Subject: Folding octocopter for wildfire detection

Hello,

We are a small specialist maker of survey aircraft, selling through dealers to forest services. They want to find smoke before anyone reports a fire. We need a folding octocopter with retracting legs, three satellite antennas and a smoke sensor box, and expect to sell 1,000 a year.

The frame is 1045 mm across opposite motors, the size our flight-control settings are tuned for. Folded and without extra payload, it must stand in a vehicle bay 700 mm square and 600 mm high. One person must be able to fold the arms without tools. Take-off mass is 11 kg at most, of which 4.7 kg is payload beyond the battery, avionics and smoke sensors. It should hover on 1500 W at full mass, and patrol for 12 minutes without the extra payload.

It takes our 22.2 V, 10 Ah pack: 186 x 70 x 55 mm, 1.4 kg. Our cameras clamp to two parallel 12 mm rails with centres 155 mm apart. With the legs up, no part of them may hang below those rails, and they must stay up or down with their drive unpowered. A short circuit in one arm must not cut the supply to the others.

Crews land on rough ground, among ash and dew. Allow for twice the static load on the legs. The particle sensor must breathe outside air, not air from inside the box, and the log must be readable by USB with the flight battery off.

Build cost should stay below EUR 2,800 with avionics but without the battery, so that dealers can sell below EUR 6,000. We assemble with four people, and have EUR 200,000 for all tooling.

Regards,
Product manager

The designer's answer:

**What 11 kg asks of eight rotors**

1. **Hover sets the rotor.** Each rotor lifts 11 x 9.81 / 8 = 13.5 N. Through a 381 mm disc the ideal power is 94 W, or 750 W for eight, so the drive must turn half of its 1500 W into useful work. A smaller disc needs more power. A larger one doesn't fit: neighbouring motors stand 400 mm apart, and where two rotors lean together the tips already pass with only about 14 mm between them.

2. **Manoeuvres set the arm.** I allow twice hover thrust, 27 N. At 363 mm from the fold that is 9.8 N·m.

3. **Landing sets the legs.** Each skid carries 54 N at rest and 108 N on a rough landing.

**Getting a 1.4 m aircraft into a 700 mm bay**

4. **The arms fold downward.** Arms that sweep sideways would lie across each other, since their pivots are only 129 mm apart. Removable arms need eight sets of plugs opened in the field. Folded 88 degrees, the rotor's screws reach 168.7 + 363 cos 80° + 68.7 sin 80° = 299 mm from the centre, and the pods clear the floor by about 40 mm. The rotors are first turned crosswise and their blades folded toward the hub.

5. **Thrust closes the joint.** The arm's root presses on the bracket 30 mm above the pivot, with about 330 N at 9.8 N·m. The hand lock therefore carries no thrust. It draws a tooth on the root tight with a 3 degree cam, too shallow to back off by itself, and a ball plunger clicks into its tail.

6. **The hub is two 2 mm plates, 36 mm apart.** The arm's moment becomes a pull and a push of 9.8 / 0.038 = 258 N in the plates. A single 2 mm plate would bend: 9,800 / (43 x 2² / 6) = 342 MPa in its 43 mm lobe, too much for laminate.

7. **Plates and tubes are phenolic laminate.** Carbon fibre would be stiffer, but the build-cost limit decides against it wherever laminate is strong and light enough. Only the skids are made of it. The 25 mm arm tube, with its 1 mm wall, sees 27 x 326 / 431 = 20 MPa. The price is flexibility: at an assumed 8 GPa the motor end rises about 7 mm at 27 N.

**Thrust and turning**

8. **Direct-drive motors.** At 400 rpm/V they give 0.024 N·m an ampere, so their rated 0.5 N·m takes 21 A in the windings. Two 4 x 9 x 4 mm ball bearings carry the shaft, and a lip in the base takes the thrust. Each motor plate floats in four silicone absorbers.

9. **Rotors lean 8 degrees inward and cant 3 degrees sideways.** The cant adds 13.5 x sin 3° x 0.52 m = 0.37 N·m of yaw per rotor. Rivet holes in the tube set it, so one mount serves both directions.

10. **Blades turn on 5 mm steel pins held top and bottom.** A pull of about 500 N gives 500 / ((16 - 5.2) x 4.5) = 10 MPa mean in the eye.

**Legs that lock without power**

11. **A crank and link drive each leg.** A servo on the pivot would have to hold 54 N x 147 mm = 7.9 N·m, and a standard one stalls at 2.4 N·m. Instead the crank stops 4 degrees past dead centre with the leg down and 5 degrees past with it up, against the ends of a slot. The link carries 7.9 / 0.0272 = 290 N at rest and 580 N on landing. Polymer bushes beside the crank take this, not the servo.

12. **Lifting is light work.** The leg's outer end, about 0.1 kg, needs 0.1 x 9.81 x 0.37 = 0.36 N·m. The servo's rated 0.8 N·m gives about 1.6 N·m at the leg, at the mean ratio of 2:1. A tension spring helps.

**What hangs below and what looks up**

13. **Rails.** Hangers hold the two 12 mm rails 160 mm apart along their length. With the whole payload at the nose, 76 mm beyond the front hanger, each rail sees 23 x 76 / 86 = 20 MPa at rest.

14. **Antennas stand above the rotors.** Their undersides are at 580 mm and the highest blade tips at about 566 mm. Upright they reach 594 mm, which leaves only 6 mm in the vehicle bay, so the masts fold.

15. **The smoke box breathes through its wall.** A foam gasket joins the particle sensor's two ports to holes in the hood.

**Power and wiring**

16. **Each arm has its own 25 A fuse** above its 22.5 A peak. The pack has no main fuse, because nothing may cut all eight motors at once. Its 25C rating gives 250 A against the 180 A peak.

17. **Wires run inside the arm tubes** and are gripped outboard by a grommet. Controllers sit under the motors, over heat sinks with drain holes. The logger takes 5 V or USB through separate diodes.

**Making 1,000 a year with four people**

- Moulded glass-filled nylon: roots, mounts, locks, blades, tees, hangers. Each mould makes two to eight pieces an aircraft, and each piece needs draft and even walls. The power board's cover, the retract case, the lamp lenses and the smoke box are moulded in other plastics, absorbers and skid dampers in silicone.
- Die-cast aluminium: arm brackets, heat sinks, leg sockets. Bearing and thread holes are finished in jigs.
- Routed laminate: hub plates, gear plates, tray. These need no moulds or dies, only flat outlines with rounded inside corners.
- Turned, milled or sawn metal: motor parts, columns, shafts, cranks, clamps.
- Stamped sheet: yokes and propeller covers. Extruded and sawn: gear bases and mast feet.
- Bought: stators and magnet rings, servos, bearings, avionics, particle sensor, screws.

**Assembly and service**

1. Varnish the boards, then build motors, whole arms, leg drives and the rail carrier as separate units.
2. Screw brackets, columns, boards, leg drives and carrier to the bottom plate.
3. Fit legs, pin the arms and plug them in.
4. Close with the top plate, then fit locks and masts.
5. Tie on the smoke box, strap in the battery and fit the propellers last.

Blades and battery change from outside. Changing an arm means lifting the top plate, with its 40 screws and eight lock screws; I accept that for a stiff hub.

**Check against the brief**

- 1045 mm frame: met, measured at the stators' mid-height: 2 x (171.5 + 358 cos 8° - 25 sin 8°) = 1045 mm.
- Folded bay: met, about 610 mm across and 541 mm high with the masts down.
- Arms folded without tools: met. Each lock opens by hand with a 90 degree turn. The masts need a hex key.
- 11 kg with 4.7 kg payload: missed on the present estimate. The budget is 6.3 kg, but pieces and wires add up to about 6.9 kg, which leaves 4.1 kg. To be weighed. The 0.6 kg must come out of the hub plates, brackets, heat sinks and motor parts; what each can spare has to be worked out, and thinner plates may have to be carbon fibre, at a higher cost.
- 1500 W hover: to be tested.
- 12 minutes' patrol: to be tested. At 6.9 kg the power scales to about 745 W, and 80% of 222 Wh lasts 14 minutes. At 11 kg it lasts only 7.
- Battery and rail sizes: met. The 186 mm pack lies between stops 187 mm apart, and the 12 mm rails' centres are 155 mm apart.
- Legs clear of the rails: met. The raised skids' axes are 90 mm above the rails' axes; the lowest place, where the link joins the leg, is still about 7 mm above them.
- Legs held unpowered: met by geometry with the legs up, and down on the ground. In the air, a lowered leg's weight draws its crank back toward dead centre. The spring must outpull that weight, which is still to be worked out; if it can't, it must be stronger.
- Twice static landing load: to be tested. The laminate round the gear plates' upper screws sees about 90 MPa if clamping friction is ignored. If a skid lands on one end, one plate takes 108 x 214 / 40 = 578 N more, which adds 578 x 17 / 26 / (3 x 2) = 63 MPa at its outer screw; the plates must be tested that way. Both together make about 153 MPa, so the laminate's bearing strength has to be established first; if it is too low, the plates must be thicker. In such a landing the skid sees 108 x 200 / 164 = 132 MPa beside its tee, and a phenolic tube breaks at about 100. Both skids are therefore carbon fibre tubes, which cost more but stand at least 400 MPa with most of their fibres lengthwise.
- Short in one arm: to be tested. Each arm has its own fuse, but the common supply dips until it blows. Flight on seven rotors also needs a test.
- Ash and dew: to be tested. The motors are open, and the boards in the hub are not sealed. They, the speed controllers, the retract board and the logger board are therefore varnished, with their sockets, solder pads, button, gas sensors and the transistors' cooling faces masked. The joints are brushed over once soldered; all this takes assembly time.
- Outside air for the particle sensor: met by the sealed ports, whose 3 mm gasket the hood squeezes to about 2 mm.
- USB reading with the battery off: provided for, to be tested.
- Build cost and dealer price: not costed. The parts and hours must be priced against EUR 2,800 and EUR 6,000 before release.
- Tooling: not costed. Twenty moulds and dies, besides press and extrusion tools, must average under EUR 10,000.
- Four people: not timed. They have about 4 x 1,700 / 1,000 = 6.8 hours an aircraft.

The model below is still 0.6 kg too heavy. I won't release it until that is put right.

design.py (build123d, millimetres) builds the pieces and their assembly, and ends with product, the parts list, where each made piece names the folder of its shop programs. Its other words: bodies: what moves as one, the first standing still; joins: how the copies of a body hold; joints: a tree, each at 0 in the pose drawn; stops: copies that meet at the end of a range; loops: pins that close a linkage; followers: pushed along until they touch; springs: their two ends; order: each copy with the way it comes from, and how far; show: about six seconds of the product at work; yearly: how many are made in a year; spec: the ratings, loads, sizes and flows of such a product; drives: what moves each axis; tools: tool points with their payload; balances: it walks, flies, swims or balances; harnesses: wires and cables with their ends, holds and runs, cut to length. Part 1 of 4:

FILE: design.py
"""Folding octocopter for wildfire detection: 1045 mm frame, retracting legs, three satellite antennas and a smoke sensor box."""

import math
from collections import namedtuple

from build123d import *


# A hole that is made in a jig. kind: "drill", "ream" or "tap"; a reamed one has a lead-in unless its mouth is square, and a blind one ends in the drill's point.
Bore = namedtuple("Bore", "at along d depth kind blind square", defaults=("drill", False, False))
PITCH = {2.5: 0.45, 3: 0.5, 4: 0.7}
TAP_RUNOUT, LEAD_IN = 1.5, 0.4
CLEAR = {2.5: 2.7, 3: 3.2, 4: 4.2}
BOND = 0.1  # play of bonded and clamped tubes, taken off the tube
DRAFT = 1
SHUT_OFF = 4  # lean of a window's edge, along which a mould's cavity shuts on its core
X, Y, Z = Vector(1, 0, 0), Vector(0, 1, 0), Vector(0, 0, 1)
SIDES = (1, -1)


def polar(r, angle):
    return r * math.cos(math.radians(angle)), r * math.sin(math.radians(angle))


def tan(angle):
    return math.tan(math.radians(angle))


# ---- Hub
ARM_COUNT = 8
ARM_ANGLES = [360 / ARM_COUNT * (k - 0.5) for k in range(ARM_COUNT)]
HUB_R = 337.5 / 2
TOP_R, HUB_FLAT_R, LOBE_W = 168, 148, 43
PLATE_T = 2
BOTTOM_Z, HUB_GAP = 417, 36
DECK_Z = BOTTOM_Z + PLATE_T
CEILING_Z = DECK_Z + HUB_GAP
ROOF_Z = CEILING_Z + PLATE_T
NOTCH_R, NOTCH_W = 164.2, 24.6  # the notch backs up the root's heels if an arm is dropped
WINDOW = [(90, -15), (127, -27), (127, 27), (90, 15)]
NOSE_WINDOW = (90, 22, 30)  # place, length, width
LEAD_X, LEAD_PITCH, LEAD_HOLE = -24, 14, 4.4  # main leads on the power board
LEAD_TIES, ARM_TIE_R = (-80, -134), 116  # cable ties on the bottom plate
COLUMN_D = 6
COLUMNS = [polar(r, a) for r in (85.5, 138) for a in (45, 135, 225, 315)]  # their screws stand clear of the sensor box

# ---- Arm: x along the tube from the back of the root
ROOT_R, ROOT_Z = 171.5, 440.6
RISE, CANT, FOLD = 8, 3, 88
TUBE_D, TUBE_WALL = 25, 1
MOTOR_X = 358
ROOT_D, ROOT_L, ROOT_FLOOR, WIRE_WAY = 29, 32, 2.5, 21
PIVOT = (-5, 0, -15.5)
EAR_R, EAR_IN, EAR_OUT = 5, 6.5, 11
# Two heels reach into the bracket and lie flat on its lintel when the arm is folded; circles (x, z, r) of their side view
HEEL_TIP, HEEL_ROOT = (PIVOT[0] - 24, PIVOT[2] + 0.8, 2.2), (0, PIVOT[2] + 1.3, EAR_R + 1.5)
TOOTH_T, TOOTH_W, TOOTH_TOP, TOOTH_RAMP = 4.6, 12, 22.5, 0.7
ROOT_RIVET_X, MOUNT_RIVET_X, RIVET_HOLE = 17, -43, 3.1
ROOT_HOLES = [
    Bore((PIVOT[0], EAR_OUT, PIVOT[2]), -Y, 4.1, 2 * EAR_OUT, "ream"),
    Bore((ROOT_RIVET_X, ROOT_D / 2, 0), -Y, RIVET_HOLE, ROOT_D),
]

# ---- Arm bracket: x outward from the hub's rim, z up from the bottom plate
CHEEK_IN, CHEEK_OUT, LUG_OUT, BRACKET_ROOF, LINTEL_Z = 11.4, 14, 14.4, 3, 26
POST_D = 7.6
POSTS = [(x, s * 15.4) for x in (-32, -9) for s in SIDES]
LOCK_R = 157
DETENT_R, PLUNGER_D, PLUNGER_L, PLUNGER_COLLAR, BALL_D = 12.5, 6, 7, 1, 5  # GN 614-6 ball plunger under the tail of the lock
PLUNGER_OVERSIZE = 0.05  # the GN 614 body is 6 +0.1, for a seat of 6 H7 with a square mouth under its collar
PLUNGER_SEATS = [Bore((*polar(LOCK_R - DETENT_R, angle), PLATE_T), -Z, PLUNGER_D, PLATE_T, "ream", square=True) for angle in ARM_ANGLES]
HINGE = (Pos(ROOT_R - HUB_R, 0, ROOT_Z - DECK_Z) * Rot(0, -RISE, 0) * Pos(PIVOT)).position
STOP_X = ROOT_R - HUB_R + (ROOT_Z - DECK_Z) * tan(RISE)
BRACKET_FRONT = Plane((STOP_X, 0, 0), z_dir=(-1, 0, -tan(RISE)))  # the arm's upper stop, square to the raised tube
BRACKET_BACK = Plane((POSTS[0][0], 0, HUB_GAP), z_dir=(1, 0, -tan(SHUT_OFF)))  # between the inner posts
BRACKET_HOLES = [
    *[Bore((x, y, z), way, 3, 7, "tap", True) for x, y in POSTS for z, way in ((0, Z), (HUB_GAP, -Z))],
    Bore((LOCK_R - HUB_R, 0, HUB_GAP), -Z, 3, 5, "tap"),
    Bore((LOCK_R - DETENT_R - HUB_R, 0, HUB_GAP), -Z, PLUNGER_D + 0.5, BRACKET_ROOF + 1),
    Bore((HINGE.X, LUG_OUT, HINGE.Z), -Y, 4.1, 2 * LUG_OUT, "ream"),
]

# ---- Arm lock: z up from the top plate
LOCK_HUB, LOCK_TAIL, LOCK_NOSE, LOCK_W = 7.4, 16, 20.5, 14
LOCK_FOOT, LOCK_H, LOCK_FLOOR = 2, 15, 2.5
LOCK_GATE = (10.6, 16.5, 7.3)  # inner and outer radius and height of the way for the root's tooth
LOCK_CAM = 0.8  # the gate lies so far off the lock's axis: a cam of 3 degrees, which draws the arm onto its stop
SEAT_D, SEAT_ANGLE = 3.4, 50  # the cone into which the ball clicks; 12 N at the tail opens the lock
BALL_Z = LOCK_FOOT + SEAT_D / 2 / tan(SEAT_ANGLE) - BALL_D / 2 / polar(1, SEAT_ANGLE)[1]
LOCK_KEY_R, LOCK_KEY_W, LOCK_KEY_ARC, LOCK_TURN = 6, 2.4, 40, 90  # a key in a slot of the top plate ends the turn
SHOULDER_D = 4
LOCK_HOLES = [Bore((0, 0, 0), Z, SHOULDER_D + 0.1, LOCK_FLOOR + 0.5)]

# ---- Motor pod: origin where the motor's axis meets the tube's
POD_R, POD_H, POD_WALL, POD_EAR_R = 28.5, 6.5, 2, 4.5
POD_CORNER = POD_WALL / 2  # inside radius under the roof
POD_EARS = [(a * 23.5, b * 19) for a in SIDES for b in SIDES]
SLEEVE_D, SLEEVE_FROM, SLEEVE_TO = 28.4, -55, -26
TUBE_L = MOTOR_X + SLEEVE_TO - POD_WALL - ROOT_FLOOR
FLARE_FROM = -44  # two haunches blend the sleeve into the pod's inner ears
RELIEF_D, RELIEF_DEPTH = 7.5, 1  # under the motor screws' heads, which leaves the absorbers 1.1 of travel
PHASE_X, PHASE_PITCH, PHASE_SLOT, PHASE_HOLE = 16.5, 6, 6, 2.15
GROMMET_D, GROMMET_BORE, GROMMET_T, GROMMET_X = 23.6, 7, 4, -49  # grips the wires in the tube
MOUNT_HOLES = [Bore((MOUNT_RIVET_X, 0, SLEEVE_D / 2), -Z, RIVET_HOLE, SLEEVE_D)]
SINK_H, SINK_FLOOR, SINK_VENT = 12, 3, 5
LAMP_X, LENS_D, LENS_FLANGE = -19, 4, 7
DRAINS, DRAIN_D = [(-21, s * 6.5) for s in SIDES], 2  # at the low end of the heat sink
BOARD_T = 1.6
ESC_R, ESC_FLAT, ESC_Z = 24.8, -23, -6
ESC_SCREWS = [(0, s * 21) for s in SIDES]
PAD_X, PAD_SIZE = 6, (14, 24, 2.5)  # gap pad, which the transistors squeeze to 2
ABSORBER_D, ABSORBER_NECK, ABSORBER_BORE, ABSORBER_LIP = 8.8, 7.2, 5.6, 2
NUT_FLATS, NUT_L, NUT_FLANGE = 8, 5.5, 1.5  # its stem seats on the mount when the lips are squeezed by 0.5
MOTOR_PLATE_Z = POD_H + ABSORBER_LIP

# ---- Motor 4114: heights over the tube's axis
BASE_Z = MOTOR_PLATE_Z + PLATE_T
BASE_D, BASE_T, BASE_NECK, BASE_LIP_D = 45, 4, 15, 7.5
STATOR_D, STATOR_H, STATOR_BORE, STATOR_Z, COIL_RISE = 41, 14, 13, 18, 2.2
STATOR_TOP = STATOR_Z + STATOR_H
BEARING_D, BEARING_W, SHAFT_D = 9, 4, 4  # 684 ball bearing
BEARING_TOP, BEARING_SEAT = STATOR_TOP - 1, BEARING_D - 0.01  # N6 seat
SPACER_D, SPACER_BORE, SPACER_L = BEARING_D - 0.1, 7, BEARING_TOP - BASE_Z - 2 * BEARING_W
SHAFT_Z, CLIP_D, CLIP_T = 8.8, 3.2, 0.6  # DIN 6799 groove
BELL_D, RING_BORE, RING_Z = 46, 44, 15.2
SPIGOT_Z, BELL_Z, FAN_Z, BELL_TOP = 34.6, 38.5, 38.2, 41  # the magnet ring is bonded on 3.2 of the spigot
SHAFT_TOP = BELL_TOP + 2.8  # its end centres the yoke
FAN_COUNT, FAN_R, FAN_W = 8, 15.5, 10
MOTOR_SCREWS = [(9.5, 0), (-9.5, 0), (0, 12.5), (0, -12.5)]  # 19 x 25 motor pattern
BASE_VENTS = [polar(16, a) for a in (55, 125, 235, 305)]
BASE_VENT_D = 7
YOKE_SCREWS = [(s * 6, 0) for s in SIDES]  # 12 mm propeller pattern

# ---- Propeller 15 x 5.2 inch
PROP_D, PROP_PITCH, BLADE_R = 381, 132, 24
YOKE_T, YOKE_D, BAR_W, COVER_T, WASHER_T = 3, 44, 12, 1.5, 0.5
TAB_R, TAB_T = 8, 4.5
# Each blade turns on a plain steel pin, which is pressed into the yoke and fits the cover, and so takes the blade's 500 N in double shear.
# The screw is tightened on the pin's end; a wave washer sets the friction. Blades are paired by moment, and each rotor is balanced.
BLADE_PIN_D, BLADE_PIN_FLANGE = 5, (7, 1)
BLADE_PIN_SEAT, BLADE_PIN_FIT, BLADE_EYE = BLADE_PIN_D + 0.02, BLADE_PIN_D - 0.04, BLADE_PIN_D + 0.2
BLADE_Z = BELL_TOP + YOKE_T + 2 * WASHER_T
COVER_Z = BLADE_Z + TAB_T + WASHER_T
BLADE_PIN_L = COVER_Z + COVER_T - BELL_TOP
COVER_SLOT = (14.5, 8, 4)  # place, length, width
HUB_BLOCK = (18, 10, TAB_T + 3 * WASHER_T)
YOKE_HOLES = [Bore((x, 0, 0), Z, d, YOKE_T, "ream") for x, d in ((0, SHAFT_D + 0.02), (BLADE_R, BLADE_PIN_D), (-BLADE_R, BLADE_PIN_D))]
BLADE_EDGE, CAMBER = 0.8, 0.04
# Rows: distance from the blade screw, leading edge, trailing edge, thickness, share of the full pitch and profile
BLADE_NECK = [(6.5, TAB_R, -TAB_R, TAB_T, 0), (11, 8.2, -8.7, 4.4, 0.1), (15.5, 8.8, -12.3, 4.2, 0.45), (20, 9.8, -18.5, 3.9, 0.82), (25, 11, -24, 3.6, 1)]
BLADE_SPAN = [BLADE_NECK[-1], (45, 10.7, -21.6, 2.9, 1), (70, 10, -18.5, 2.4, 1), (100, 9, -14.9, 2.1, 1), (133, 7.6, -11, 1.7, 1), (PROP_D / 2 - BLADE_R, 6, -7, 1.3, 1)]
BLADE_SWING = (-79, 115)  # backward and forward, to where the blade meets the rotor
ROTOR_PHASES = [140, 20, 127, 48, 169, 167, 75, 120]

# ---- Landing gear: origin on the leg pivot, x outward, y up, z along the pivot
TRACK, SKID_L, SKID_D = 511, 460, 16
DAMPER_D, DAMPER_L, DAMPER_END, DAMPER_BORE = 25, 32, 2.5, 15.5  # stretched over the skid
SPLAY, LEG_L, LEG_X, RETRACT = 25, 370, -10, 75
GEAR_Y, GEAR_Z, _ = Vector(TRACK / 2, DAMPER_D / 2) - Vector(LEG_X, -LEG_L).rotate(Axis.Z, SPLAY)
GEAR_W, GEAR_SHAFT_D, ANCHOR_D, GROOVE_D, GROOVE_W = 38, 6, 5, 3, 1.5
GEAR_SHAFT_FIT, GEAR_SHAFT_L, WIDE_WASHER_T = GEAR_SHAFT_D - 0.05, GEAR_W + 2 * PLATE_T, 0.8
GEAR_TOP = BOTTOM_Z - GEAR_Z
GEAR_BASE_FROM, GEAR_BASE_TO, GEAR_BASE_H, GEAR_BASE_LEG, GEAR_BASE_WEB = -30, 22, 14, 7, 3.5
GEAR_BASE_SCREWS = [(x, s * (GEAR_W - GEAR_BASE_LEG) / 2) for x in (-25, -2) for s in SIDES]  # a key reaches them through the top plate
GEAR_COVER_SCREWS = [(s * 15, 0) for s in SIDES]  # set apart to meet the legs of the profile
GEAR_SIDE_SCREWS = [(x, GEAR_TOP - 8.5) for x in (-17, 9)]
PLATE_TIE = (15, 46)  # hole for a cable tie
# The crank turns clockwise and ends past a dead centre both ways: by 4 degrees with the leg down, by 5 with it raised. The load then holds
# the crank pin against an end of its slot in the crank plates, and the servo is switched off. The link pulls 290 N at 11 kg.
HORN, HORN_ANGLE, LINK, LINK_ANGLE, CRANK, CRANK_ANGLE, CRANK_TURN = 28, 160, 27, 56, 15, 60, 150
CRANK_R, JOURNAL_D, JOURNAL_L = 5.5, 10, 3.4
BRIDGE_FROM, BRIDGE_TO, BRIDGE_R = 6, 10.5, 3  # joins the crank's cheeks beside the link
BUSH_D, BUSH_L, BUSH_FLANGE, STOP_SLOT = 11, 3, 15, 4.4
HORN_PIN = Vector(polar(HORN, HORN_ANGLE))
CRANK_PIN = HORN_PIN + Vector(polar(LINK, LINK_ANGLE))
SERVO_AXIS = CRANK_PIN - Vector(polar(CRANK, CRANK_ANGLE))
SERVO_ANGLE = 270
SERVO_SIZE, SERVO_MIDDLE, SERVO_NOSE, SERVO_FLANGE = (40, 20, 37), 10, 7.5, 2.5  # standard servo
SERVO_SCREWS = [(SERVO_MIDDLE + a * 24, b * 5) for a in SIDES for b in SIDES]
SPLINE_TEETH, SPLINE_D, SPLINE_ROOT, SPLINE_H = 25, 5.9, 5.3, 4.5  # 25T servo spline
PIN_D, PIN_SEAT, EYE_D, JOURNAL_FIT = 4, 3.98, 4.05, JOURNAL_D - 0.05  # the crank pin is pressed into its seats with retaining compound, and runs in an eye
HORN_T, HORN_EYE, LINK_W, LINK_H, FORK_W, FORK_FLOOR = 4.6, 11, 10, 8, 5, 21
CRANK_GAP, CRANK_PLATE_Z = LINK_W + 0.4, GEAR_W / 2 - GEAR_BASE_LEG - PLATE_T
CRANK_W = 2 * (CRANK_PLATE_Z - WASHER_T) - 0.2
SOCKET_D, SOCKET_TOP, SOCKET_FLOOR, SOCKET_MOUTH = 30, -14, -17, -48
SOCKET_LUG, LUG_W, SLIT = (LEG_X - 17.5, -42.5), 10, 1.5
SOCKET_W = GEAR_W - 0.3
SAW_D, SOCKET_SAW, TEE_SAW = 50, (LEG_X - 27, -50), (46, -27)  # the slits end in the arc of the slitting saw
TEE_CROSS_SAW = (25, -28)  # frees the clamping band; below it the socket is a closed ring
BOLT_LUG_W = 11  # nylon clamps have a through bolt, two washers and a lock nut
SOCKET_HOLES = [
    Bore((LEG_X, SOCKET_MOUTH, 0), Y, TUBE_D, SOCKET_FLOOR - SOCKET_MOUTH),
    Bore((0, 0, GEAR_W / 2), -Z, GEAR_SHAFT_D, GEAR_W, "ream"),
    Bore((*polar(HORN, HORN_ANGLE - SPLAY), HORN_T / 2), -Z, EYE_D, HORN_T, "ream"),
    Bore((*SOCKET_LUG, LUG_W / 2), -Z, CLEAR[3], LUG_W / 2),
    Bore((*SOCKET_LUG, -LUG_W / 2), Z, 3, (LUG_W - SLIT) / 2, "tap"),
]
TEE_H, TEE_FLOOR, TEE_D, TEE_LUG, TEE_LUG_W = 38, 10, 20, (32, -17.5), 12
LEG_TUBE_L = LEG_L + SOCKET_FLOOR - TEE_FLOOR
TEE_HOLES = [
    Bore((0, TEE_H, 0), -Y, TUBE_D, TEE_H - TEE_FLOOR),
    Bore((0, 0, SLEEVE_D / 2), -Z, SKID_D, SLEEVE_D, "ream"),
]
SPRING_WIRE, SPRING_D, SPRING_FREE, SPRING_FITTED = 1.2, 7.2, 58.5, 70
ANCHOR = Vector(polar(8.5, 70))
HOOK_L, HOOK_LEAN, HOOK_EYE = 89, 3.1, 2.15  # the spring's long wire hook lies on a pad of the leg socket
HOOK_KINK, HOOK_WRAP = 60, 270
REST_PAD = (5, -42, 3)  # centre and radius
COLLAR_Y, COLLAR_H, COLLAR_EYE = -165, 10, 21
COLLAR_SEAT = Bore((0, 0, COLLAR_H), -Z, TUBE_D, COLLAR_H, "ream")
COLLAR_HOLES = [
    Bore((TEE_LUG_W / 2, -TEE_LUG[1], COLLAR_H / 2), -X, CLEAR[2.5], TEE_LUG_W / 2),
    Bore((-TEE_LUG_W / 2, -TEE_LUG[1], COLLAR_H / 2), X, 2.5, (TEE_LUG_W - SLIT) / 2, "tap"),
    COLLAR_SEAT,
]

# ---- Rails and battery: origin midway between the rails
RAIL_Z, RAIL_FALL, RAIL_Y, RAIL_D, RAIL_FROM, RAIL_L = 316.5, 1.5, 155 / 2, 12, -166, 340
HANGER_W, HANGER_RING, HANGER_FLANGE, NUT_POCKET = 12, 18, 3, 5.7
FRONT_HANGER_X, REAR_HANGER_X = 83, -77
FRONT_BOLTS, REAR_BOLTS = (-44, 11), (-11.5, 11.5)
HANGER_LUG_Z, HANGER_LUG_R = -11, 3.6  # the bolt that draws the slit ring shut on the rail
CLAMP_H, CLAMP_W, CLAMP_L, CLAMP_SCREW = 16, 24, 10, 11
TRAY_CLAMPS, BLOCK_X, CROSS_BAR_X = (-110, 55), 118, 159
TRAY_FROM, TRAY_TO, TRAY_W = -130, 92, 90
BLOCK_SIZE, BLOCK_FLOOR = (40, 15, 10), 2
PEG_D, PEG_L, CROSS_BAR_W = 11, 18, 12
BATTERY_X, BATTERY_SIZE = -11, (186, 70, 55)
STRAPS, STRAP_W, STRAP_T = (-22, 22), 20, 1.5
CHOCK_SIZE = (8, 66, 6)  # a stop at each end of the battery
CHOCKS = [BATTERY_X + s * (BATTERY_SIZE[0] + CHOCK_SIZE[0] + 1) / 2 for s in SIDES]
CHOCK_HOLES = [Bore((0, s * 28, 0), Z, 3, CHOCK_SIZE[2], "tap") for s in SIDES]
CLAMP_HOLES = [
    Bore((-CLAMP_L / 2, 0, 0), X, RAIL_D, CLAMP_L, "ream"),
    Bore((0, -CLAMP_SCREW, CLAMP_H / 2), -Z, CLEAR[3], CLAMP_H / 2),
    Bore((0, -CLAMP_SCREW, -CLAMP_H / 2), Z, 3, (CLAMP_H - SLIT) / 2, "tap"),
]

# ---- Antenna masts: z up from the top plate, x the way that the mast folds
MAST_R, MAST_ANGLES = 118.5, (0, 112, -112)
MAST_HEADINGS, MAST_FOLD = (0, 170, -170), 90  # each antenna comes to lie between two arms
FOOT_SIZE, FOOT_EAR, FOOT_H, FOOT_SCREW, FOOT_GAP = (13, 24, 3), 3, 14, 9.3, 8.4
KNUCKLE_W, KNUCKLE_L, KNUCKLE_EDGE, MAST_SEAT = 8, 30, 1, 15
FOOT_PIVOT, FOOT_FORK = FOOT_SIZE[2] + KNUCKLE_W / 2, FOOT_GAP / 2 + FOOT_EAR
MAST_D, MAST_L = 4, 103
ANTENNA_D, ANTENNA_H, ANTENNA_PAD_D, STEM_D, STEM_L, STEM_BORE, ANTENNA_PAD_T = 65, 13, 24, 9, 9, 8, 1.5
FOOT_HOLES = [
    Bore((0, FOOT_FORK, FOOT_PIVOT), -Y, CLEAR[3], 2 * FOOT_FORK),
    *[Bore((0, s * FOOT_SCREW, 0), Z, 2.5, FOOT_SIZE[2], "tap") for s in SIDES],
]
KNUCKLE_HOLES = [
    Bore((0, KNUCKLE_W / 2, KNUCKLE_W / 2), -Y, 3, KNUCKLE_W, "tap"),  # the screw draws the knuckle against one ear
    Bore((0, 0, KNUCKLE_L), -Z, MAST_D, MAST_SEAT, "drill", True),
]

# ---- Avionics
POWER_R, POWER_T, POWER_LIFT = 68, 2, 4  # power board
POWER_SCREWS = [polar(30, a) for a in (60, 120, 240, 300)]
OUTLETS = {"AVIONICS_V": 270, "GEAR_V": 180, "PAYLOAD_V": 0}
SIGNAL_SIDE = 12.3  # each arm's signal socket, beside its power socket
POWER_Z = DECK_Z + POWER_LIFT
CAP_R, CAP_H, CAP_WALL = 40, 6.5, 1.6
CAP_CORNER = CAP_WALL / 2  # inside radius under the roof
TAPE_T = 2
PILOT_SIZE, PILOT_TAPE = (64, 42, 20), 1
PILOT_Z = POWER_Z + POWER_T + CAP_H + PILOT_TAPE
IMU_SIZE, IMU_R = (27, 34, 20), 128
PMU_SIZE, PMU_Y = (51, 34, 13.5), -129
RECEIVER_SIZE, RECEIVER_AT = (46, 27, 14), (52, -48)
LAMP_SIZE, LAMP_Z = (8, 27, 27), 380
CASE_AT, CASE_SIZE, CASE_WALL = (-52, -50), (50, 38, 13), 1.6  # retract controller
RETRACT_SIZE, RETRACT_LIFT = (45, 33), 8
RETRACT_SCREWS = [(19, 13), (-19, -13)]
CASE_SCREWS, CASE_POST = [(s * 28.5, 0) for s in SIDES], 9.5
CASE_PORTS = [(6, -11.5, 30, 9.5), (-16, 10, 11, 9), (18, 1, 5, 5), (11, 13, 3, 3)]  # servo plugs, supply, button, lamp
LEG_UNIT_Y = -272

# ---- Sensor box
BOX_X, BOX_SIZE, BOX_WALL, BOX_R, BOX_PAD = 11.5, (97, 120, 72), 2, 6, 3
BOX_Z = ROOF_Z + BOX_PAD
TIES, TIE_W, TIE_T = (-12, 39), 4.8, 1.2
LOGGER_AT, LOGGER_SIZE, LOGGER_LIFT = (0, -24), (88, 62), 8
LOGGER_SCREWS = [(a * 39.5, b * 27) for a in SIDES for b in SIDES]
USB_Y, USB_Z, USB_HOLE = -12, LOGGER_LIFT + BOARD_T + 2.4, 14  # for a micro-USB plug, in the front wall
DUST_AT, DUST_SIZE = (0, 36.8), (50, 38, 21)
DUST_AIR, DUST_AIR_Z = [(-15, 10), (13, 14)], 13  # x and diameter of its inlet and its fan's outlet, each sealed to a hole in the left wall
GASKET_SIZE = (DUST_SIZE[0], 19, 3)
BOX_SCREW_Z, BOX_TAB, INSERT_D, INSERT_L = 6, 4.2, 3.5, 4  # M2.5 heat-set insert
BOX_SCREWS = [(1, 26), (-1, 14)]  # wall and y: the hood's holes meet them one way only
BOX_CABLE_HOLES, BOX_CABLE_D = [(1, -44, 59), (-1, -30, 59), (1, 10, 36)], 10
BOX_HOLES = [
    *[Bore((s * BOX_SIZE[0] / 2, y, BOX_SCREW_Z), -s * X, CLEAR[2.5], 4) for s, y in BOX_SCREWS],
    *[Bore((s * BOX_SIZE[0] / 2, y, z), -s * X, 5, 4) for s in SIDES for y in (-48, -41, -34, -27) for z in (13, 20)],  # air passes the gas sensors first, then the regulators
    *[Bore((x, BOX_SIZE[1] / 2, DUST_AIR_Z), -Y, d, 4) for x, d in DUST_AIR],
    *[Bore((s * BOX_SIZE[0] / 2, y, z), -s * X, BOX_CABLE_D, 5) for s, y, z in BOX_CABLE_HOLES],
    Bore((BOX_SIZE[0] / 2, USB_Y, USB_Z), -X, USB_HOLE, 4),
]
BOX_LIP = BOX_SIZE[0] / 2 - BOX_WALL - 0.2
BOX_BASE_HOLES = [Bore((s * BOX_LIP, y, BOX_WALL + BOX_SCREW_Z), -s * X, INSERT_D, BOX_TAB + 0.5) for s, y in BOX_SCREWS]

# Sockets of the bought units: middle of the mouth, the way out, JST GH pins
PILOT_PORTS = {
    "motors": ((18, 21, 13), Y, 9), "left imu": ((0, 21, 13), Y, 4), "front imu": ((32, -2, 13), X, 4), "receiver": ((32, -13, 13), X, 3),
    "antenna": ((-14, -21, 13), -Y, 4), "power": ((8, -21, 13), -Y, 5), "lamp": ((-32, -6, 13), -X, 4), "payload": ((32, 10, 13), X, 3),
}
IMU_PORTS = {"pilot": ((-13.5, -8, 13), -X, 4), "antenna": ((-13.5, 8, 13), -X, 4)}
PMU_PORTS = {"pilot": ((7, 17, 8), Y, 5)}
RECEIVER_PORTS = {"pilot": ((23, 4, 7), X, 3), "gear": ((-23, 6, 7), -X, 3), "satellite": ((-23, -6, 7), -X, 3)}

ON_FLOOR = (Align.CENTER, Align.CENTER, Align.MIN)


# ---- Sketches and features that several pieces share
def tangent_angle(a, b):
    """Where a line that runs counterclockwise from circle a to circle b touches both."""
    (x0, y0, r0), (x1, y1, r1) = a, b
    return math.degrees(math.atan2(y1 - y0, x1 - x0) - math.acos((r0 - r1) / math.hypot(x1 - x0, y1 - y0)))


def belt(*circles):
    """The outline round circles (x, y, r) that are listed counterclockwise."""
    touch, edges = [tangent_angle(a, b) for a, b in zip(circles, circles[1:] + circles[:1])], []
    on = lambda circle, angle: Vector(circle[:2]) + Vector(polar(circle[2], angle))
    for k, circle in enumerate(circles):
        start, end = touch[k - 1], touch[k]
        edges.append(Edge.make_three_point_arc(on(circle, start), on(circle, start + (end - start) % 360 / 2), on(circle, end)))
        edges.append(Edge.make_line(on(circle, end), on(circles[(k + 1) % len(circles)], end)))
    return Face(Wire(edges))


def outline(points, radius=0):
    """A polygon that faces up, with its corners rounded."""
    face = Face(Wire.make_polygon(points))
    face = face if face.normal_at().Z > 0 else Face(Wire.make_polygon(points[::-1]))
    return face.fillet_2d(radius, face.vertices()) if radius else face


def pane(x, y, length, width, radius=0):
    return outline([(x + a * length / 2, y + b * width / 2) for a, b in ((-1, -1), (1, -1), (1, 1), (-1, 1))], radius)


def drafted(face, z, height, draft=DRAFT, plane=Plane.XY, mode=Mode.ADD):
    """Extrudes an outline from the level z, up or down, narrowing by the draft."""
    face = plane * Pos(0, 0, z) * (face if height > 0 else -face)
    extrude(face, abs(height), taper=draft, mode=mode)


def boss(at, along, d, length, draft=0, mode=Mode.ADD):
    """A cylinder, or a cone that narrows by the draft."""
    plane = Plane(at, z_dir=along)
    add(Solid.make_cone(d / 2, d / 2 - length * tan(draft), length, plane) if draft else Solid.make_cylinder(d / 2, length, plane), mode=mode)


def turned(profile, mode=Mode.ADD):
    """Revolves a list of (radius, z) about z."""
    revolve(Plane.XZ * outline(profile), Axis.Z, mode=mode)


def lead_in(hole):
    boss(hole.at, hole.along, hole.d + 2 * LEAD_IN, 2 * LEAD_IN, 45, Mode.SUBTRACT)


def bore(holes):
    for hole in holes:
        core = hole.d - PITCH[hole.d] if hole.kind == "tap" else hole.d
        floor = hole.depth + TAP_RUNOUT * (hole.kind == "tap")
        profile = [(0, 0), (hole.d / 2, 0), (hole.d / 2, hole.depth)]
        if hole.blind and hole.kind == "tap":
            profile += [(core / 2, hole.depth), (core / 2, floor)]
        profile.append((0, floor + 0.3 * core if hole.blind else hole.depth))
        add(Plane(hole.at, z_dir=hole.along) * Solid.revolve(Plane.XZ * outline(profile), 360, Axis.Z), mode=Mode.SUBTRACT)
        if hole.kind == "ream" and not hole.square:
            lead_in(hole)


def pierce(points, d):
    with Locations(*[tuple(p)[:2] for p in points]):
        Circle(d / 2, mode=Mode.SUBTRACT)


def swung(points, angle):
    return [tuple(Vector(p).rotate(Axis.Z, angle))[:2] for p in points]


def tube(d, length, holes=()):
    with BuildPart() as part:
        with BuildSketch():
            Circle((d - BOND) / 2)
            Circle((d - BOND) / 2 - TUBE_WALL, mode=Mode.SUBTRACT)
        extrude(amount=length)
        bore(holes)
    return part.part


def drilled(blank, holes):
    with BuildPart() as part:
        add(blank)
        bore(holes)
    return part.part


def cored(hole):
    """The tapered core that a mould leaves in a bore for the reamer."""
    boss(hole.at, hole.along, hole.d - 0.1, hole.depth, 0.55, Mode.SUBTRACT)


def tube_seat(floor, along, depth):
    """The moulded seat into which an arm tube is bonded; it widens toward its mouth."""
    boss(floor, along, TUBE_D - BOND / 2, depth, -0.55, Mode.SUBTRACT)


# ---- Hub
def hub_outline(notched):
    flank = swung([(HUB_FLAT_R, 34)], -180 / ARM_COUNT)[0]
    half = [flank, (HUB_R if notched else TOP_R, -LOBE_W / 2)] + [(HUB_R, -NOTCH_W / 2), (NOTCH_R, -NOTCH_W / 2)] * notched
    lobe = half + [(x, -y) for x, y in half[::-1]]
    face = outline([p for angle in ARM_ANGLES for p in swung(lobe, angle)])
    for corner, radius in zip(half, (12, 3, 1.2, 1.2)):
        face = face.fillet_2d(radius, [v for v in face.vertices() if abs(math.hypot(v.X, v.Y) - math.hypot(*corner)) < 1e-4])
    return face


BRACKET_SCREWS = [p for angle in ARM_ANGLES for p in swung([(HUB_R + x, y) for x, y in POSTS], angle)]
GEAR_SCREWS = [(z, s * (GEAR_Y + x)) for s in SIDES for x, z in GEAR_BASE_SCREWS]
HANGER_SCREWS = [(x + b, s * RAIL_Y) for x, bolts in ((FRONT_HANGER_X, FRONT_BOLTS), (REAR_HANGER_X, REAR_BOLTS)) for s in SIDES for b in bolts]
FEET = [Pos(*polar(MAST_R, angle), ROOF_Z) * Rot(0, 0, heading) for angle, heading in zip(MAST_ANGLES, MAST_HEADINGS)]
FOOT_SCREWS = [tuple((foot * Pos(0, s * FOOT_SCREW)).position)[:2] for foot in FEET for s in SIDES]


def key_arc(start, end):
    """The line that the lock's key covers between two angles of the lock."""
    return Edge.make_circle(LOCK_KEY_R, start_angle=180 - LOCK_KEY_ARC / 2 + start, end_angle=180 + LOCK_KEY_ARC / 2 + end)


def make_bottom_plate():
    with BuildPart() as part:
        with BuildSketch():
            add(hub_outline(notched=True))
            add(outline(swung(WINDOW, 180), 6), mode=Mode.SUBTRACT)
            add(pane(NOSE_WINDOW[0], 0, *NOSE_WINDOW[1:], 6), mode=Mode.SUBTRACT)
            add(pane(LEAD_X - 6, 0, 30, 30, 6), mode=Mode.SUBTRACT)
            pierce(BRACKET_SCREWS + COLUMNS + GEAR_SCREWS + HANGER_SCREWS + POWER_SCREWS, CLEAR[3])
            pierce([Vector(CASE_AT) + Vector(p) for p in CASE_SCREWS], CLEAR[2.5])
            pierce([(x, s * 9) for x in LEAD_TIES for s in SIDES], CLEAR[4])
            pierce([p for angle in ARM_ANGLES for p in swung([(ARM_TIE_R, s * 5) for s in SIDES], angle)], CLEAR[3])
        extrude(amount=PLATE_T)
    return part.part


def top_plate_blank():
    with BuildPart() as part:
        with BuildSketch():
            add(hub_outline(notched=False))
            for k in range(1, ARM_COUNT):
                add(outline(swung(WINDOW, 360 / ARM_COUNT * k), 6), mode=Mode.SUBTRACT)
            add(pane(NOSE_WINDOW[0], 0, *NOSE_WINDOW[1:], 6), mode=Mode.SUBTRACT)
            with Locations(*[(x, s * (BOX_SIZE[1] / 2 + 1.5)) for x in TIES for s in SIDES]):
                SlotOverall(TIE_W + 4, 3, mode=Mode.SUBTRACT)
            with PolarLocations(LOCK_R, ARM_COUNT, ARM_ANGLES[0]):
                SlotArc(key_arc(1, LOCK_TURN - 1), LOCK_KEY_W + 0.25, mode=Mode.SUBTRACT)
                Circle(CLEAR[4] / 2, mode=Mode.SUBTRACT)
            pierce([p for p in GEAR_SCREWS if abs(p[1]) < WINDOW[0][0]], CLEAR[4])  # for the key
            pierce(BRACKET_SCREWS + COLUMNS, CLEAR[3])
            pierce(FOOT_SCREWS, CLEAR[2.5])
        extrude(amount=PLATE_T)
    return part.part


def make_top_plate():
    blank = top_plate_blank()
    with BuildPart() as part:
        add(blank)
        bore(PLUNGER_SEATS)
    return part.part


def bracket_tunnel():
    """The room between the cheeks. The back of the lintel lies where the heels' flanks come when the arm is folded."""
    flank = Vector(polar(1, tangent_angle(HEEL_ROOT, HEEL_TIP) + RISE - FOLD))
    tip = Vector(HINGE.X, HINGE.Z) + Vector(HEEL_TIP[0] - PIVOT[0], HEEL_TIP[1] - PIVOT[2]).rotate(Axis.Z, RISE - FOLD) + flank * HEEL_TIP[2]
    back = [(tip.X - (z - tip.Y) * flank.Y / flank.X, z) for z in (HUB_GAP, LINTEL_Z)]
    with BuildPart() as part:
        drafted(pane(-17, 0, 46, 2 * CHEEK_IN), 0, HUB_GAP - BRACKET_ROOF, 1.7)
        fillet(part.faces().sort_by(Axis.Z)[-1].edges().filter_by(Axis.X), 1)
        extrude(Plane.XZ * outline([*back, (10, LINTEL_Z), (10, HUB_GAP)]), CHEEK_OUT, both=True, mode=Mode.SUBTRACT)
    return part.part


def bracket_blank():
    tunnel = bracket_tunnel()
    back = POSTS[0][0] - POST_D / 2
    with BuildPart() as part:
        drafted(pane((back + 8) / 2, 0, 8 - back, 2 * CHEEK_OUT), 0, HUB_GAP)
        split(bisect_by=BRACKET_BACK)
        drafted(pane(0, 0, 18, 2 * LUG_OUT), 0, HUB_GAP)
        for x, y in POSTS:
            boss((x, y, 0), Z, POST_D, HUB_GAP, DRAFT)
        add(tunnel, mode=Mode.SUBTRACT)
        boss((LOCK_R - HUB_R, 0, HUB_GAP - BRACKET_ROOF), -Z, 7, 2, 7)
        split(bisect_by=BRACKET_FRONT)
        split(bisect_by=Plane((STOP_X - 0.2, 0, 0), z_dir=-X))  # lands for the gates
    return part.part


def make_arm_bracket():
    return drilled(bracket_blank(), BRACKET_HOLES)


def lock_gate():
    """The root's tooth passes through this gate and is caught behind the lock's nose, whose face leans as the tooth does."""
    inner, outer, height = LOCK_GATE
    section = outline([(inner - (height + 3) * tan(SHUT_OFF), -3), (outer + 3 * tan(RISE), -3), (outer - height * tan(RISE), height), (inner, height)])
    section = section.fillet_2d(1, section.vertices().group_by(Axis.Y)[-1])
    with BuildPart() as part:
        revolve(Pos(0, -LOCK_CAM) * Rot(0, 0, -60) * (Plane.XZ * section), Axis((0, -LOCK_CAM, 0), Z), 120)
    return part.part


def lock_blank():
    gate, corner = lock_gate(), LOCK_W / 2 - 2
    with BuildPart() as part:
        drafted(belt((3.5 - LOCK_TAIL, 0, 3.5), (0, 0, LOCK_HUB), (LOCK_NOSE - 2, -corner, 2), (LOCK_NOSE - 2, corner, 2), (0, 0, LOCK_HUB)), LOCK_FOOT, LOCK_H, 2)
        split(bisect_by=Plane((LOCK_NOSE, 0, LOCK_H + 0.5), z_dir=(tan(3), 0, -1)))
        fillet(part.faces().sort_by(Axis.Z)[-1].edges(), 1)
        boss((0, 0, LOCK_FOOT), -Z, 2 * LOCK_HUB - 0.2, LOCK_FOOT, DRAFT)
        with BuildSketch():
            SlotArc(key_arc(0, 0), LOCK_KEY_W)
        extrude(amount=0.3 - PLATE_T)
        add(gate, mode=Mode.SUBTRACT)
        for s in SIDES:  # three ribs carry the nose
            drafted(pane(11.2, s * 2.5, 7.2, 2, 0.6), LOCK_FOOT, LOCK_H - 5, DRAFT, mode=Mode.SUBTRACT)
        drafted(belt((-DETENT_R, 0, 1.1), (-9.5, 0, 1.8)), LOCK_FOOT, LOCK_H - 6.5, DRAFT, mode=Mode.SUBTRACT)
        boss((-DETENT_R, 0, LOCK_FOOT), Z, SEAT_D, 1, SEAT_ANGLE, Mode.SUBTRACT)
        boss((0, 0, LOCK_FLOOR), Z, 9.4, LOCK_H, -DRAFT, Mode.SUBTRACT)
        boss((0, 0, 0), Z, SHOULDER_D - 0.2, LOCK_FLOOR, mode=Mode.SUBTRACT)
    return part.part


def make_arm_lock():
    return drilled(lock_blank(), LOCK_HOLES)


def end_holes(length):
    return [Bore((0, 0, 0), Z, 3, 7, "tap", True), Bore((0, 0, length), -Z, 3, 7, "tap", True)]


def make_column():
    with BuildPart() as part:
        Cylinder(COLUMN_D / 2, HUB_GAP, align=ON_FLOOR)
        bore(end_holes(HUB_GAP))
    return part.part


def make_power_board():
    with BuildPart() as part:
        with BuildSketch():
            Circle(POWER_R)
            pierce(POWER_SCREWS, CLEAR[3])
            pierce([(LEAD_X, s * LEAD_PITCH / 2) for s in SIDES], LEAD_HOLE)
        extrude(amount=POWER_T)
    return part.part


def make_power_cover():
    """Covers the main leads' joints and carries the autopilot."""
    with BuildPart() as room:
        boss((0, 0, 0), Z, 2 * (CAP_R - CAP_WALL), CAP_H - CAP_WALL, 2)
        for x, y in POWER_SCREWS:
            boss((x, y, 0), Z, 9, CAP_H, -2, Mode.SUBTRACT)
        fillet(room.faces().sort_by(Axis.Z)[-1].edges(), CAP_CORNER)
    with BuildPart() as part:
        boss((0, 0, 0), Z, 2 * CAP_R, CAP_H, 2)
        fillet(part.edges().sort_by(Axis.Z)[-1], CAP_CORNER + CAP_WALL)
        add(room.part, mode=Mode.SUBTRACT)
        for x, y in POWER_SCREWS:
            boss((x, y, CAP_WALL), Z, 6.2, CAP_H, -2, Mode.SUBTRACT)
            boss((x, y, 0), Z, CLEAR[3], CAP_WALL, mode=Mode.SUBTRACT)
    return part.part


# ---- Arm
def root_blank():
    x, _, z = PIVOT
    heel = HEEL_TIP[0] - HEEL_TIP[2] - 1
    gate = Rot(0, RISE, 0) * Pos(LOCK_R - ROOT_R, 0, ROOF_Z - ROOT_Z) * lock_gate()
    with BuildPart() as cheek:
        side_view = belt(HEEL_TIP, (x, z, EAR_R), HEEL_ROOT)
        extrude(Plane.XZ * side_view, -ROOT_D)
        split(bisect_by=Plane.YZ, keep=Keep.BOTTOM)
        extrude(Plane.XZ * outline([(0, z - EAR_R - 0.2), (ROOT_L - 1, -9), (ROOT_L - 1, -7), (0, -7)]), -ROOT_D)
        plan = [(heel, EAR_IN + 0.32), (0, EAR_IN), (ROOT_L, EAR_IN + 0.32), (ROOT_L, EAR_OUT - 0.32), (0, EAR_OUT), (heel, EAR_OUT - 0.9)]
        extrude(outline(plan), -ROOT_D, mode=Mode.INTERSECT)
    with BuildPart() as tooth:
        drafted(pane(0, TOOTH_TOP - 6, TOOTH_W, 12, 1.5), 0, TOOTH_T, 2, Plane.YZ)
        chamfer(tooth.faces().sort_by(Axis.X)[-1].edges(), TOOTH_RAMP)  # leads the lock's nose on
        add(gate, mode=Mode.INTERSECT)  # crowned to the lock's cam
    with BuildPart() as part:
        add(cheek.part)
        mirror(about=Plane.XZ)
        boss((0, 0, 0), X, ROOT_D, ROOT_L, 0.6)
        add(tooth.part)
        tube_seat((ROOT_FLOOR, 0, 0), X, ROOT_L - ROOT_FLOOR)
        boss((0, 0, 0), X, WIRE_WAY, ROOT_FLOOR, -3, Mode.SUBTRACT)
    return part.part


def make_arm_root():
    return drilled(root_blank(), ROOT_HOLES)


def arm_tube_holes(hand):
    """The rivet holes set the motor's cant. The tube lies along z, and its x points down in the arm."""
    down = Vector(polar(1, hand * CANT))
    return [
        Bore((0, TUBE_D / 2, ROOT_RIVET_X - ROOT_FLOOR), -Y, RIVET_HOLE, TUBE_D),
        Bore(down * TUBE_D / 2 + Z * (MOTOR_X + MOUNT_RIVET_X - ROOT_FLOOR), -down, RIVET_HOLE, TUBE_D),
    ]


def make_arm_tube_ccw():
    return tube(TUBE_D, TUBE_L, arm_tube_holes(1))


def make_arm_tube_cw():
    return tube(TUBE_D, TUBE_L, arm_tube_holes(-1))


def make_arm_grommet():
    return ring(GROMMET_D, GROMMET_BORE, GROMMET_T)


def flatted(radius, flat_x):
    """A circle with a flat toward the arm."""
    y = math.sqrt(radius**2 - flat_x**2)
    return Face(Wire([Edge.make_three_point_arc((flat_x, -y), (radius, 0), (flat_x, y)), Edge.make_line((flat_x, y), (flat_x, -y))]))


def phase_slot(x):
    return belt((x, -PHASE_PITCH, PHASE_SLOT / 2), (x, PHASE_PITCH, PHASE_SLOT / 2))


def mount_wire_way():
    with BuildPart() as part:
        drafted(pane(0, -1.5, 19, 10, 3), SLEEVE_TO - POD_WALL, 2 * POD_WALL, plane=Plane.YZ)
    return part.part


def mount_blank():
    wire_way, lean = mount_wire_way(), SLEEVE_D * tan(DRAFT)
    with BuildPart() as room:
        plan = flatted(POD_R - POD_WALL, SLEEVE_TO)
        drafted(plan.fillet_2d(5, plan.vertices()), 0, POD_H - POD_WALL, 2)
        fillet(room.faces().sort_by(Axis.Z)[-1].edges(), POD_CORNER)
    with BuildPart() as part:
        boss((SLEEVE_FROM, 0, 0), X, SLEEVE_D, -SLEEVE_FROM)
        extrude(Plane.XZ * outline([(SLEEVE_TO - lean, -SLEEVE_D), (1, -SLEEVE_D), (1, SLEEVE_D), (SLEEVE_TO - lean, SLEEVE_D), (SLEEVE_TO, 0)]), SLEEVE_D, both=True, mode=Mode.SUBTRACT)
        boss((0, 0, 0), Z, 2 * POD_R, POD_H, 2)
        drafted(belt((FLARE_FROM, -9, 3), (*POD_EARS[3], POD_EAR_R - 0.2), (*POD_EARS[2], POD_EAR_R - 0.2), (FLARE_FROM, 9, 3)), 0, POD_H)
        for s in SIDES:
            drafted(belt((SLEEVE_TO - 6.5, s * 15.4, 0.9), (SLEEVE_TO - 2.8, s * 16, 1.5)), 0, POD_H - POD_WALL, mode=Mode.SUBTRACT)
        add(room.part, mode=Mode.SUBTRACT)
        for x, y in POD_EARS:
            boss((x, y, 0), Z, 2 * POD_EAR_R, POD_H, DRAFT)
            boss((x, y, 0), Z, 3.4, POD_H, DRAFT, Mode.SUBTRACT)
        for x, y in ESC_SCREWS:
            boss((x, y, ESC_Z + BOARD_T), Z, 4.6, POD_H - 1 - ESC_Z - BOARD_T, -DRAFT)
            boss((x, y, ESC_Z + BOARD_T), Z, 1.8, 6, 0.5, Mode.SUBTRACT)
        with BuildSketch(Plane.XY.offset(POD_H)):
            with Locations(*MOTOR_SCREWS):
                Circle(RELIEF_D / 2)
            add(belt((-PHASE_X, 0, PHASE_SLOT / 2 - 0.2), (*MOTOR_SCREWS[1], RELIEF_D / 2)))
        extrude(amount=-RELIEF_DEPTH, mode=Mode.SUBTRACT)
        extrude(Pos(0, 0, POD_H) * phase_slot(-PHASE_X), -POD_WALL, mode=Mode.SUBTRACT)
        tube_seat((SLEEVE_TO - POD_WALL, 0, 0), -X, SLEEVE_TO - POD_WALL - SLEEVE_FROM)
        add(wire_way, mode=Mode.SUBTRACT)
    return part.part


def make_motor_mount():
    return drilled(mount_blank(), MOUNT_HOLES)


def make_heat_sink():
    """Closes the pod from below: vents round the rim, fins underneath."""
    with BuildPart() as room:
        drafted(flatted(POD_R - 1.6, SLEEVE_TO + 1.8), 0, SINK_FLOOR - SINK_H, 3.2)
        fillet(room.faces().sort_by(Axis.Z)[0].edges(), 0.6)
    with BuildPart() as part:
        for height in (SINK_VENT, SINK_VENT - SINK_H):
            drafted(flatted(POD_R, SLEEVE_TO + 0.2), -SINK_VENT, height, 2.5)
        chamfer(part.faces().sort_by(Axis.Z)[0].edges(), 1)
        for angle in (-20, -10, 0, 10, 20, *range(60, 121, 10), *range(240, 301, 10)):
            drafted(Rot(0, 0, angle) * pane(POD_R - 1, 0, 8, 2.8), 0, -SINK_VENT, 4.5, mode=Mode.SUBTRACT)
        drafted(pane(SLEEVE_TO, 0, 10, 22), 0, -SINK_VENT, 4.5, mode=Mode.SUBTRACT)
        for x, y in POD_EARS:
            boss((x, y, -SINK_VENT), Z, 2 * POD_EAR_R, SINK_VENT, 2.5)
            boss((x, y, -SINK_VENT), -Z, 2 * POD_EAR_R, SINK_H - SINK_VENT, 2.5)
            boss((x, y, -SINK_VENT), Z, CLEAR[3], SINK_VENT, -4.5, Mode.SUBTRACT)
            boss((x, y, -SINK_VENT), -Z, CLEAR[3], SINK_H - SINK_VENT, -3.6, Mode.SUBTRACT)
        drafted(pane(POD_R - 0.3, 0, 1.2, 5), -SINK_VENT, -2)  # land for the gate
        add(room.part, mode=Mode.SUBTRACT)
        for y in range(-20, 21, 5):
            reach = math.sqrt((POD_R - 5) ** 2 - y * y)
            drafted(belt((-reach if abs(y) > 5 else LAMP_X + 6, y, 1.3), (reach, y, 1.3)), -SINK_H, 1.4, 9, mode=Mode.SUBTRACT)
        boss((LAMP_X, 0, -SINK_H), Z, LENS_D + 0.1, SINK_FLOOR, -6, Mode.SUBTRACT)
        for x, y in DRAINS:
            boss((x, y, -SINK_H), Z, DRAIN_D, SINK_FLOOR, -6, Mode.SUBTRACT)
    return part.part


def make_lens():
    with BuildPart() as part:
        boss((0, 0, 0), -Z, LENS_D, SINK_FLOOR + 1.8, DRAFT)
        fillet(part.edges().sort_by(Axis.Z)[0], 1.5)
        boss((0, 0, 0), Z, LENS_FLANGE, 1, 2)
    return part.part


def make_gap_pad():
    with BuildPart() as part:
        extrude(pane(0, 0, *PAD_SIZE[:2], 1), PAD_SIZE[2])
    return part.part


def make_speed_controller():
    with BuildPart() as part:
        with BuildSketch():
            add(flatted(ESC_R, ESC_FLAT))
            pierce(ESC_SCREWS, CLEAR[2.5])
            pierce([(PHASE_X, k * PHASE_PITCH) for k in (-1, 0, 1)], PHASE_HOLE)
        extrude(amount=BOARD_T)
    return part.part


def make_motor_plate():
    with BuildPart() as part:
        with BuildSketch() as plan:
            Circle(POD_R - 3.5)
            for x, y in POD_EARS:
                add(belt((x / 2, y / 2, 10), (x, y, 5.6)))
            fillet([v for v in plan.vertices() if abs(math.hypot(v.X, v.Y) - POD_R + 3.5) < 1e-4 and abs(v.Y) > 1], 4)
            add([phase_slot(PHASE_X), phase_slot(-PHASE_X)], mode=Mode.SUBTRACT)
            pierce(POD_EARS, ABSORBER_NECK)
            pierce(MOTOR_SCREWS, CLEAR[3])
            pierce(BASE_VENTS, BASE_VENT_D)
            pierce([(0, 0)], BEARING_D - 1)  # its rim keeps the lower bearing in
        extrude(amount=PLATE_T)
    return part.part

def make_absorber():
    r, neck, hole, top = ABSORBER_D / 2, ABSORBER_NECK / 2, ABSORBER_BORE / 2, 2 * ABSORBER_LIP + PLATE_T
    with BuildPart() as part:
        turned([(hole, 0), (r, 0), (r, ABSORBER_LIP), (neck, ABSORBER_LIP), (neck, top - ABSORBER_LIP), (r, top - ABSORBER_LIP), (r - 0.5, top), (hole, top)])
    return part.part


def make_absorber_nut():
    r = ABSORBER_BORE / 2
    with BuildPart() as part:
        turned([(0, 0), (r - 0.3, 0), (r, 0.3), (r, NUT_L), (0, NUT_L)])
        with BuildSketch(Plane.XY.offset(NUT_L)):
            RegularPolygon(NUT_FLATS / 2, 6, major_radius=False)
        extrude(amount=NUT_FLANGE)
        Hole(1.5)
    return part.part


# ---- Motor
BASE_PROFILE = [
    (STATOR_BORE / 2 - 0.5, STATOR_TOP - BASE_Z), (STATOR_BORE / 2 - 0.02, STATOR_TOP - BASE_Z - 0.5), (STATOR_BORE / 2 - 0.02, STATOR_Z - BASE_Z),
    (BASE_NECK / 2, STATOR_Z - BASE_Z), (BASE_NECK / 2, BASE_T), (BASE_D / 2, BASE_T), (BASE_D / 2, 0),
]
BELL_PROFILE = [
    (r, z - BELL_TOP) for r, z in
    ((2.7, BEARING_TOP), (2.7, STATOR_TOP + 0.5), (4.8, SPIGOT_Z), (RING_BORE / 2 - 0.4, SPIGOT_Z), (RING_BORE / 2 - 0.02, SPIGOT_Z + 0.4), (RING_BORE / 2 - 0.02, BELL_Z), (BELL_D / 2, BELL_Z), (BELL_D / 2, BELL_TOP))
]
BELL_BORE = SHAFT_D - 0.03  # press fit


def make_motor_base():
    """Both bearings go in from below; the lip takes the thrust."""
    seat, lip = BEARING_SEAT / 2, BEARING_TOP - BASE_Z
    with BuildPart() as part:
        turned(BASE_PROFILE + [(seat + 0.3, 0), (seat, 0.3), (seat, lip), (BASE_LIP_D / 2, lip), (BASE_LIP_D / 2, STATOR_TOP - BASE_Z)])
        with BuildSketch():
            add([phase_slot(PHASE_X), phase_slot(-PHASE_X)])
            with Locations(*BASE_VENTS):
                Circle(BASE_VENT_D / 2)
            with Locations(*MOTOR_SCREWS):
                Circle(1.5)
        extrude(amount=BASE_T, mode=Mode.SUBTRACT)
    return part.part


def make_bearing_spacer():
    return ring(SPACER_D, SPACER_BORE, SPACER_L)


def make_motor_shaft():
    r, groove, length = SHAFT_D / 2, BASE_Z - SHAFT_Z, SHAFT_TOP - SHAFT_Z
    with BuildPart() as part:
        turned([(0, 0), (r - 0.3, 0), (r, 0.3), (r, groove - CLIP_T - 0.05), (CLIP_D / 2, groove - CLIP_T - 0.05), (CLIP_D / 2, groove), (r, groove), (r, length - 0.3), (r - 0.3, length), (0, length)])
    return part.part


def make_bell():
    """Its channels, closed by the yoke, are the cooling fan."""
    with BuildPart() as part:
        turned(BELL_PROFILE + [(BELL_BORE / 2, 0), (BELL_BORE / 2, BEARING_TOP - BELL_TOP)])
        with BuildSketch():
            with PolarLocations(FAN_R + 6, FAN_COUNT):
                SlotCenterToCenter(12, FAN_W)
        extrude(amount=FAN_Z - BELL_TOP, mode=Mode.SUBTRACT)
        with PolarLocations(FAN_R, FAN_COUNT):
            Hole(FAN_W / 2)
        with Locations(*YOKE_SCREWS):
            Hole(1.5)
    return part.part


def make_stator():
    """Bought: 24 wound teeth."""
    with BuildPart() as part:
        with BuildSketch():
            Circle(STATOR_D / 2)
            Circle(STATOR_D / 2 - 1, mode=Mode.SUBTRACT)
            with PolarLocations(STATOR_D / 2, 24, 7.5):
                Rectangle(4, 1.2, mode=Mode.SUBTRACT)
            with PolarLocations(16, 24):
                Rectangle(8, 1.6)
            Circle(12.5)
            Circle(STATOR_BORE / 2, mode=Mode.SUBTRACT)
        extrude(amount=STATOR_H)
        chamfer([e for e in part.edges().filter_by(GeomType.CIRCLE) if abs(e.radius - STATOR_BORE / 2) < 1e-4], 0.5)
        with BuildSketch(Plane.XY.offset(-COIL_RISE)):
            with PolarLocations(0, 24):
                add(outline([(12.8, -1.4), (19, -2.2), (19, 2.2), (12.8, 1.4)]))
        extrude(amount=STATOR_H + 2 * COIL_RISE)
    return part.part


def make_magnet_ring():
    """Bought: a steel ring with 22 magnets."""
    with BuildPart() as part:
        with BuildSketch(Plane.XY.offset(STATOR_Z - RING_Z)):
            with PolarLocations(STATOR_D / 2 + 1.2, 22):
                Rectangle(1.8, 4.6)
        extrude(amount=STATOR_H)
        top = BELL_Z - RING_Z
        turned([(RING_BORE / 2, 0), (BELL_D / 2, 0), (BELL_D / 2, top), (RING_BORE / 2 + 0.3, top), (RING_BORE / 2, top - 0.3)])
    return part.part


# ---- Propeller
def make_yoke():
    with BuildPart() as part:
        with BuildSketch() as plan:
            Circle(YOKE_D / 2)
            SlotCenterToCenter(2 * BLADE_R, BAR_W)
            fillet([v for v in plan.vertices() if abs(v.X) < BLADE_R - 1], 2)
            pierce(YOKE_SCREWS, CLEAR[3])
        extrude(amount=YOKE_T)
        bore(YOKE_HOLES)
    return part.part


BLADE_PIN_PROFILE = [
    (BLADE_PIN_FIT / 2 - 0.3, BLADE_PIN_L), (BLADE_PIN_FIT / 2, BLADE_PIN_L - 0.3), (BLADE_PIN_FIT / 2, YOKE_T + 0.3), (BLADE_PIN_SEAT / 2, YOKE_T),
    (BLADE_PIN_SEAT / 2, 0), (BLADE_PIN_FLANGE[0] / 2, 0),
]


def make_blade_pin():
    """Tapped through; its flange lies under the yoke, in a channel of the fan."""
    flange_d, flange_t = BLADE_PIN_FLANGE
    with BuildPart() as part:
        turned(BLADE_PIN_PROFILE + [(flange_d / 2, -flange_t), (1.5, -flange_t), (1.5, BLADE_PIN_L)])
    return part.part


def make_propeller_cover():
    with BuildPart() as part:
        with BuildSketch():
            SlotCenterToCenter(2 * BLADE_R, BAR_W)
            with GridLocations(2 * COVER_SLOT[0], 0, 2, 1):
                SlotOverall(*COVER_SLOT[1:], mode=Mode.SUBTRACT)
            pierce(YOKE_SCREWS, CLEAR[3])
            pierce([(s * BLADE_R, 0) for s in SIDES], BLADE_PIN_D)
        extrude(amount=COVER_T)
    return part.part


HUB_BLOCK_HOLES = [Bore((x, y, HUB_BLOCK[2]), -Z, CLEAR[3], HUB_BLOCK[2]) for x, y in YOKE_SCREWS]


def make_hub_block():
    with BuildPart() as part:
        Box(*HUB_BLOCK, align=ON_FLOOR)
        bore(HUB_BLOCK_HOLES)
    return part.part


def blade_line(row, hand, side):
    """Points across the blade from its leading edge: on the back (side 1), the mean line (0) or the face (-1)."""
    x, lead, trail, thick, share = row
    slope = share * PROP_PITCH / (2 * math.pi * (BLADE_R + max(x, BLADE_NECK[-1][0])))
    points = []
    for u in (0, 0.07, 0.18, 0.33, 0.5, 0.67, 0.84, 1):
        y = lead + (trail - lead) * u
        foil = BLADE_EDGE + (thick - BLADE_EDGE) * 2.6 * math.sqrt(u) * (1 - u)
        mean = TAB_T / 2 + slope * (y - lead / 2) + share * CAMBER * (lead - trail) * 4 * u * (1 - u)
        points.append(Vector(x, hand * y, mean + side * (share * foil + (1 - share) * thick) / 2))
    return points


def blade_curve(points):
    return Edge.make_spline(points, parameters=[abs((p.Y - points[0].Y) / (points[-1].Y - points[0].Y)) for p in points])


def blade_section(row):
    back, face = blade_line(row, 1, 1), blade_line(row, 1, -1)
    return Face(Wire([blade_curve(back), Edge.make_line(back[-1], face[-1]), blade_curve(face[::-1]), Edge.make_line(face[0], back[0])]))


def make_blade_ccw():
    with BuildPart() as part:
        with BuildSketch():
            Circle(TAB_R)
            split(bisect_by=Plane.YZ, keep=Keep.BOTTOM)
            Rectangle(BLADE_NECK[0][0], 2 * TAB_R, align=(Align.MIN, Align.CENTER))
            Circle(BLADE_EYE / 2, mode=Mode.SUBTRACT)
        extrude(amount=TAB_T)
        loft([blade_section(row) for row in BLADE_NECK])
        loft([blade_section(row) for row in BLADE_SPAN])
    return part.part


def make_blade_cw():
    blade = make_blade_ccw()
    with BuildPart() as part:
        mirror(blade, about=Plane.XZ)
    return part.part


# ---- Landing gear
GEAR_BASE_SECTION = [
    (y, s * z) for s in SIDES for y, z in
    [(0, GEAR_W / 2), (-GEAR_BASE_H, GEAR_W / 2), (-GEAR_BASE_H, GEAR_W / 2 - GEAR_BASE_LEG), (-GEAR_BASE_WEB, GEAR_W / 2 - GEAR_BASE_LEG)][::s]
]
GEAR_BASE_HOLES = [
    *[Bore((x, 0, z), -Y, 3, 7, "tap", True) for x, z in GEAR_BASE_SCREWS],
    *[Bore((x, y - GEAR_TOP, s * GEAR_W / 2), -s * Z, 3, GEAR_BASE_LEG, "tap") for x, y in GEAR_SIDE_SCREWS for s in SIDES],
    *[Bore((GEAR_BASE_TO, -GEAR_BASE_H / 2, z), -X, 2.5, 6, "tap", True) for z, _ in GEAR_COVER_SCREWS],
]
SERVO_PLACE = Pos(SERVO_AXIS) * Rot(0, 0, SERVO_ANGLE)
SHAFT_SCREWS = [(0, 0), (ANCHOR.X, ANCHOR.Y)]
SIDE_PLATE_SCREWS = GEAR_SIDE_SCREWS + SHAFT_SCREWS[1:]


def make_gear_base():
    with BuildPart() as part:
        extrude(Plane.YZ.offset(GEAR_BASE_FROM) * outline(GEAR_BASE_SECTION), GEAR_BASE_TO - GEAR_BASE_FROM)
        bore(GEAR_BASE_HOLES)
    return part.part
